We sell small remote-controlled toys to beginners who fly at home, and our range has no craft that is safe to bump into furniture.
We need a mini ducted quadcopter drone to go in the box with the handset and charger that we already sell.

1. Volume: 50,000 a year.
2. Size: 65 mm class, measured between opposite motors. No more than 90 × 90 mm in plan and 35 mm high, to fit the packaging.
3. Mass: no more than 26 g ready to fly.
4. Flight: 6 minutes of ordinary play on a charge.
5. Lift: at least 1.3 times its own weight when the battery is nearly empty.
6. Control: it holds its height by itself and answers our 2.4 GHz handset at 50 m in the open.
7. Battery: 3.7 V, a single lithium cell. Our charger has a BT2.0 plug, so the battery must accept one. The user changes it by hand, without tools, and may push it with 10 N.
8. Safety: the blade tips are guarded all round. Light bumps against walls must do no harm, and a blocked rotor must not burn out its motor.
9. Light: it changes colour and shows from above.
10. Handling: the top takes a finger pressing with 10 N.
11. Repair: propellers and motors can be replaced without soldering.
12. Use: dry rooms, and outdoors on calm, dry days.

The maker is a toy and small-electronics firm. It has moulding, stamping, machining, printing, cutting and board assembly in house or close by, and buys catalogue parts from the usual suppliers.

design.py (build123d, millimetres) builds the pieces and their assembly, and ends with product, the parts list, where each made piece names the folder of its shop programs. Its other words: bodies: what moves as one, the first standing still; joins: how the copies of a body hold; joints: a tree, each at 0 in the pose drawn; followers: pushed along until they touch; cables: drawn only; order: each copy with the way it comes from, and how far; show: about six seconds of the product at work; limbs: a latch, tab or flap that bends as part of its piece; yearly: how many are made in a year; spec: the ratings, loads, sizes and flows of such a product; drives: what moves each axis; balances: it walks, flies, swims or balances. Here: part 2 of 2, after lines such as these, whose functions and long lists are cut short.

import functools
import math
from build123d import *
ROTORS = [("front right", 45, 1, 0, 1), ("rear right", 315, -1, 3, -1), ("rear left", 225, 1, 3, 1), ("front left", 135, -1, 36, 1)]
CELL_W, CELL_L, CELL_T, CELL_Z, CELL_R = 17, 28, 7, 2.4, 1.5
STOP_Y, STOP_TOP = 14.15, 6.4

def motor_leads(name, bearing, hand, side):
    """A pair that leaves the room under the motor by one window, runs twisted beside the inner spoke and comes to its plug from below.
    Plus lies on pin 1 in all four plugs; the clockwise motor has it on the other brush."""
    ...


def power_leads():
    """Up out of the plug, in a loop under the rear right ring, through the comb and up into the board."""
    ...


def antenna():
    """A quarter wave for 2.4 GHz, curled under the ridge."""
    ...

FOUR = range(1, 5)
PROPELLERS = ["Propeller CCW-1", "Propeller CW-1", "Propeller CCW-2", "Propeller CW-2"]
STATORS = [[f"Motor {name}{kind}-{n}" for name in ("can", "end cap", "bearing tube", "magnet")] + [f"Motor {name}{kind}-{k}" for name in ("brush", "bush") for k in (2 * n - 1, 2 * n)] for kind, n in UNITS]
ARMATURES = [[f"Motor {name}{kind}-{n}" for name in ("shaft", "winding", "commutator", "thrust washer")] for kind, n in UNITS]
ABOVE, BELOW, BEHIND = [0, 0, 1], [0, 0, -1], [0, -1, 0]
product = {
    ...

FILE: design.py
    # Rails: VBAT, 3.7 V from the cell (6 A, 12 A burst) through its protection, the 9 A plug and the AWG 24 lead to J5: 1.5 A in hover,
    #        3.5 A at full thrust, and 7.2 A for a moment if all four rotors stand on a fresh cell.
    #        +3V0, 3.0 V and 50 mA from the regulator U5, for the controller U1, gyroscope U2, barometer U3 and radio U4.
    # Motors: front right Q1 and J1, rear right Q2 and J2, rear left Q3 and J3, front left Q4 and J4; each a 5 A low-side MOSFET with
    #        a flyback diode and a shunt, a 2.5 A plug and a twisted AWG 26 pair, for 2.2 A stalled. They have no brakes and no encoders.
    # Sensors: U2 and U3 on I2C; the cell's voltage and the four shunts on analogue inputs; the radio on SPI, its antenna wire on TP5.
    # Lights: two sets of red, green and blue LEDs from VBAT to three of the controller's pins.
    # Stop: the controller cuts all four gates on a lost signal, a low cell, or a jammed rotor (three quarters of the stall current
    #        at that throttle and cell voltage, for 0.2 s); their pull-downs keep them off, and the power plug cuts all.
    "cables": [*[lead for name, bearing, hand, _, side in ROTORS for lead in motor_leads(name, bearing, hand, side)], *power_leads(), antenna()],
    "order": [
        {"put": ["Frame-1"]},
        # Each motor's plug goes ahead of it, down through the collar and out of a window.
        *[{"put": stator + armature, "from": ABOVE, "travel": 20} for stator, armature in zip(STATORS, ARMATURES)],
        {"group": "controller", "steps": [
            {"put": ["Flight board-1"]},
            {"put": [f"Motor socket-{n}" for n in FOUR], "from": BELOW, "travel": 5},
            {"put": ["Foam ring-1"], "from": ABOVE, "travel": 5},
            {"put": ["Barometer foam-1"], "from": ABOVE, "travel": 5},
            {"put": [f"Grommet-{n}" for n in FOUR], "from": ABOVE, "travel": 5},
        ]},
        {"put": ["@controller"], "from": ABOVE, "travel": 18},
        {"put": ["Screw-1", "Screw-2"], "from": ABOVE, "travel": 26},
        {"put": [f"Motor plug-{n}" for n in FOUR], "from": BELOW, "travel": 18},
        {"put": ["Canopy-1"], "from": ABOVE, "travel": 32},
        {"put": ["Screw-3", "Screw-4"], "from": ABOVE, "travel": 42},
        {"put": PROPELLERS, "from": ABOVE, "travel": 30},
        {"put": ["Cell-1", "Cell head-1", "Cell tab-1", "Cell tab-2", "Cell socket-1", "Cell contact-1", "Cell contact-2"], "from": BEHIND, "travel": 45},
        {"put": ["Power plug-1", "Power pin-1", "Power pin-2"], "from": BEHIND, "travel": 8},
    ],
    "show": [
        {"light": True, "seconds": 0.5},
        {"move": {"front right": 360, "rear left": 360}, "seconds": 1},
        {"move": {"rear right": 360, "front left": 360}, "seconds": 1},
        {"move": {name: 3240 for name, *_ in ROTORS}, "seconds": 3.5, "steady": True},
    ],
    "spec": {"size": [84, 84, None], "grams": 23.3, "volts": 3.7, "watts": 7.4, "run_hours": 0.1,
             "loads": [*[{"on": propeller_copy, "newtons": 0.11, "way": ABOVE} for propeller_copy in PROPELLERS],  # full thrust
                       {"on": "Frame-1", "newtons": 10, "way": [0, 1, 0], "at": [0, STOP_Y, (CELL_Z + STOP_TOP) / 2]},  # a finger pushes the cell home
                       {"on": "Canopy-1", "newtons": 10, "way": BELOW}]},  # a finger presses on the canopy
}
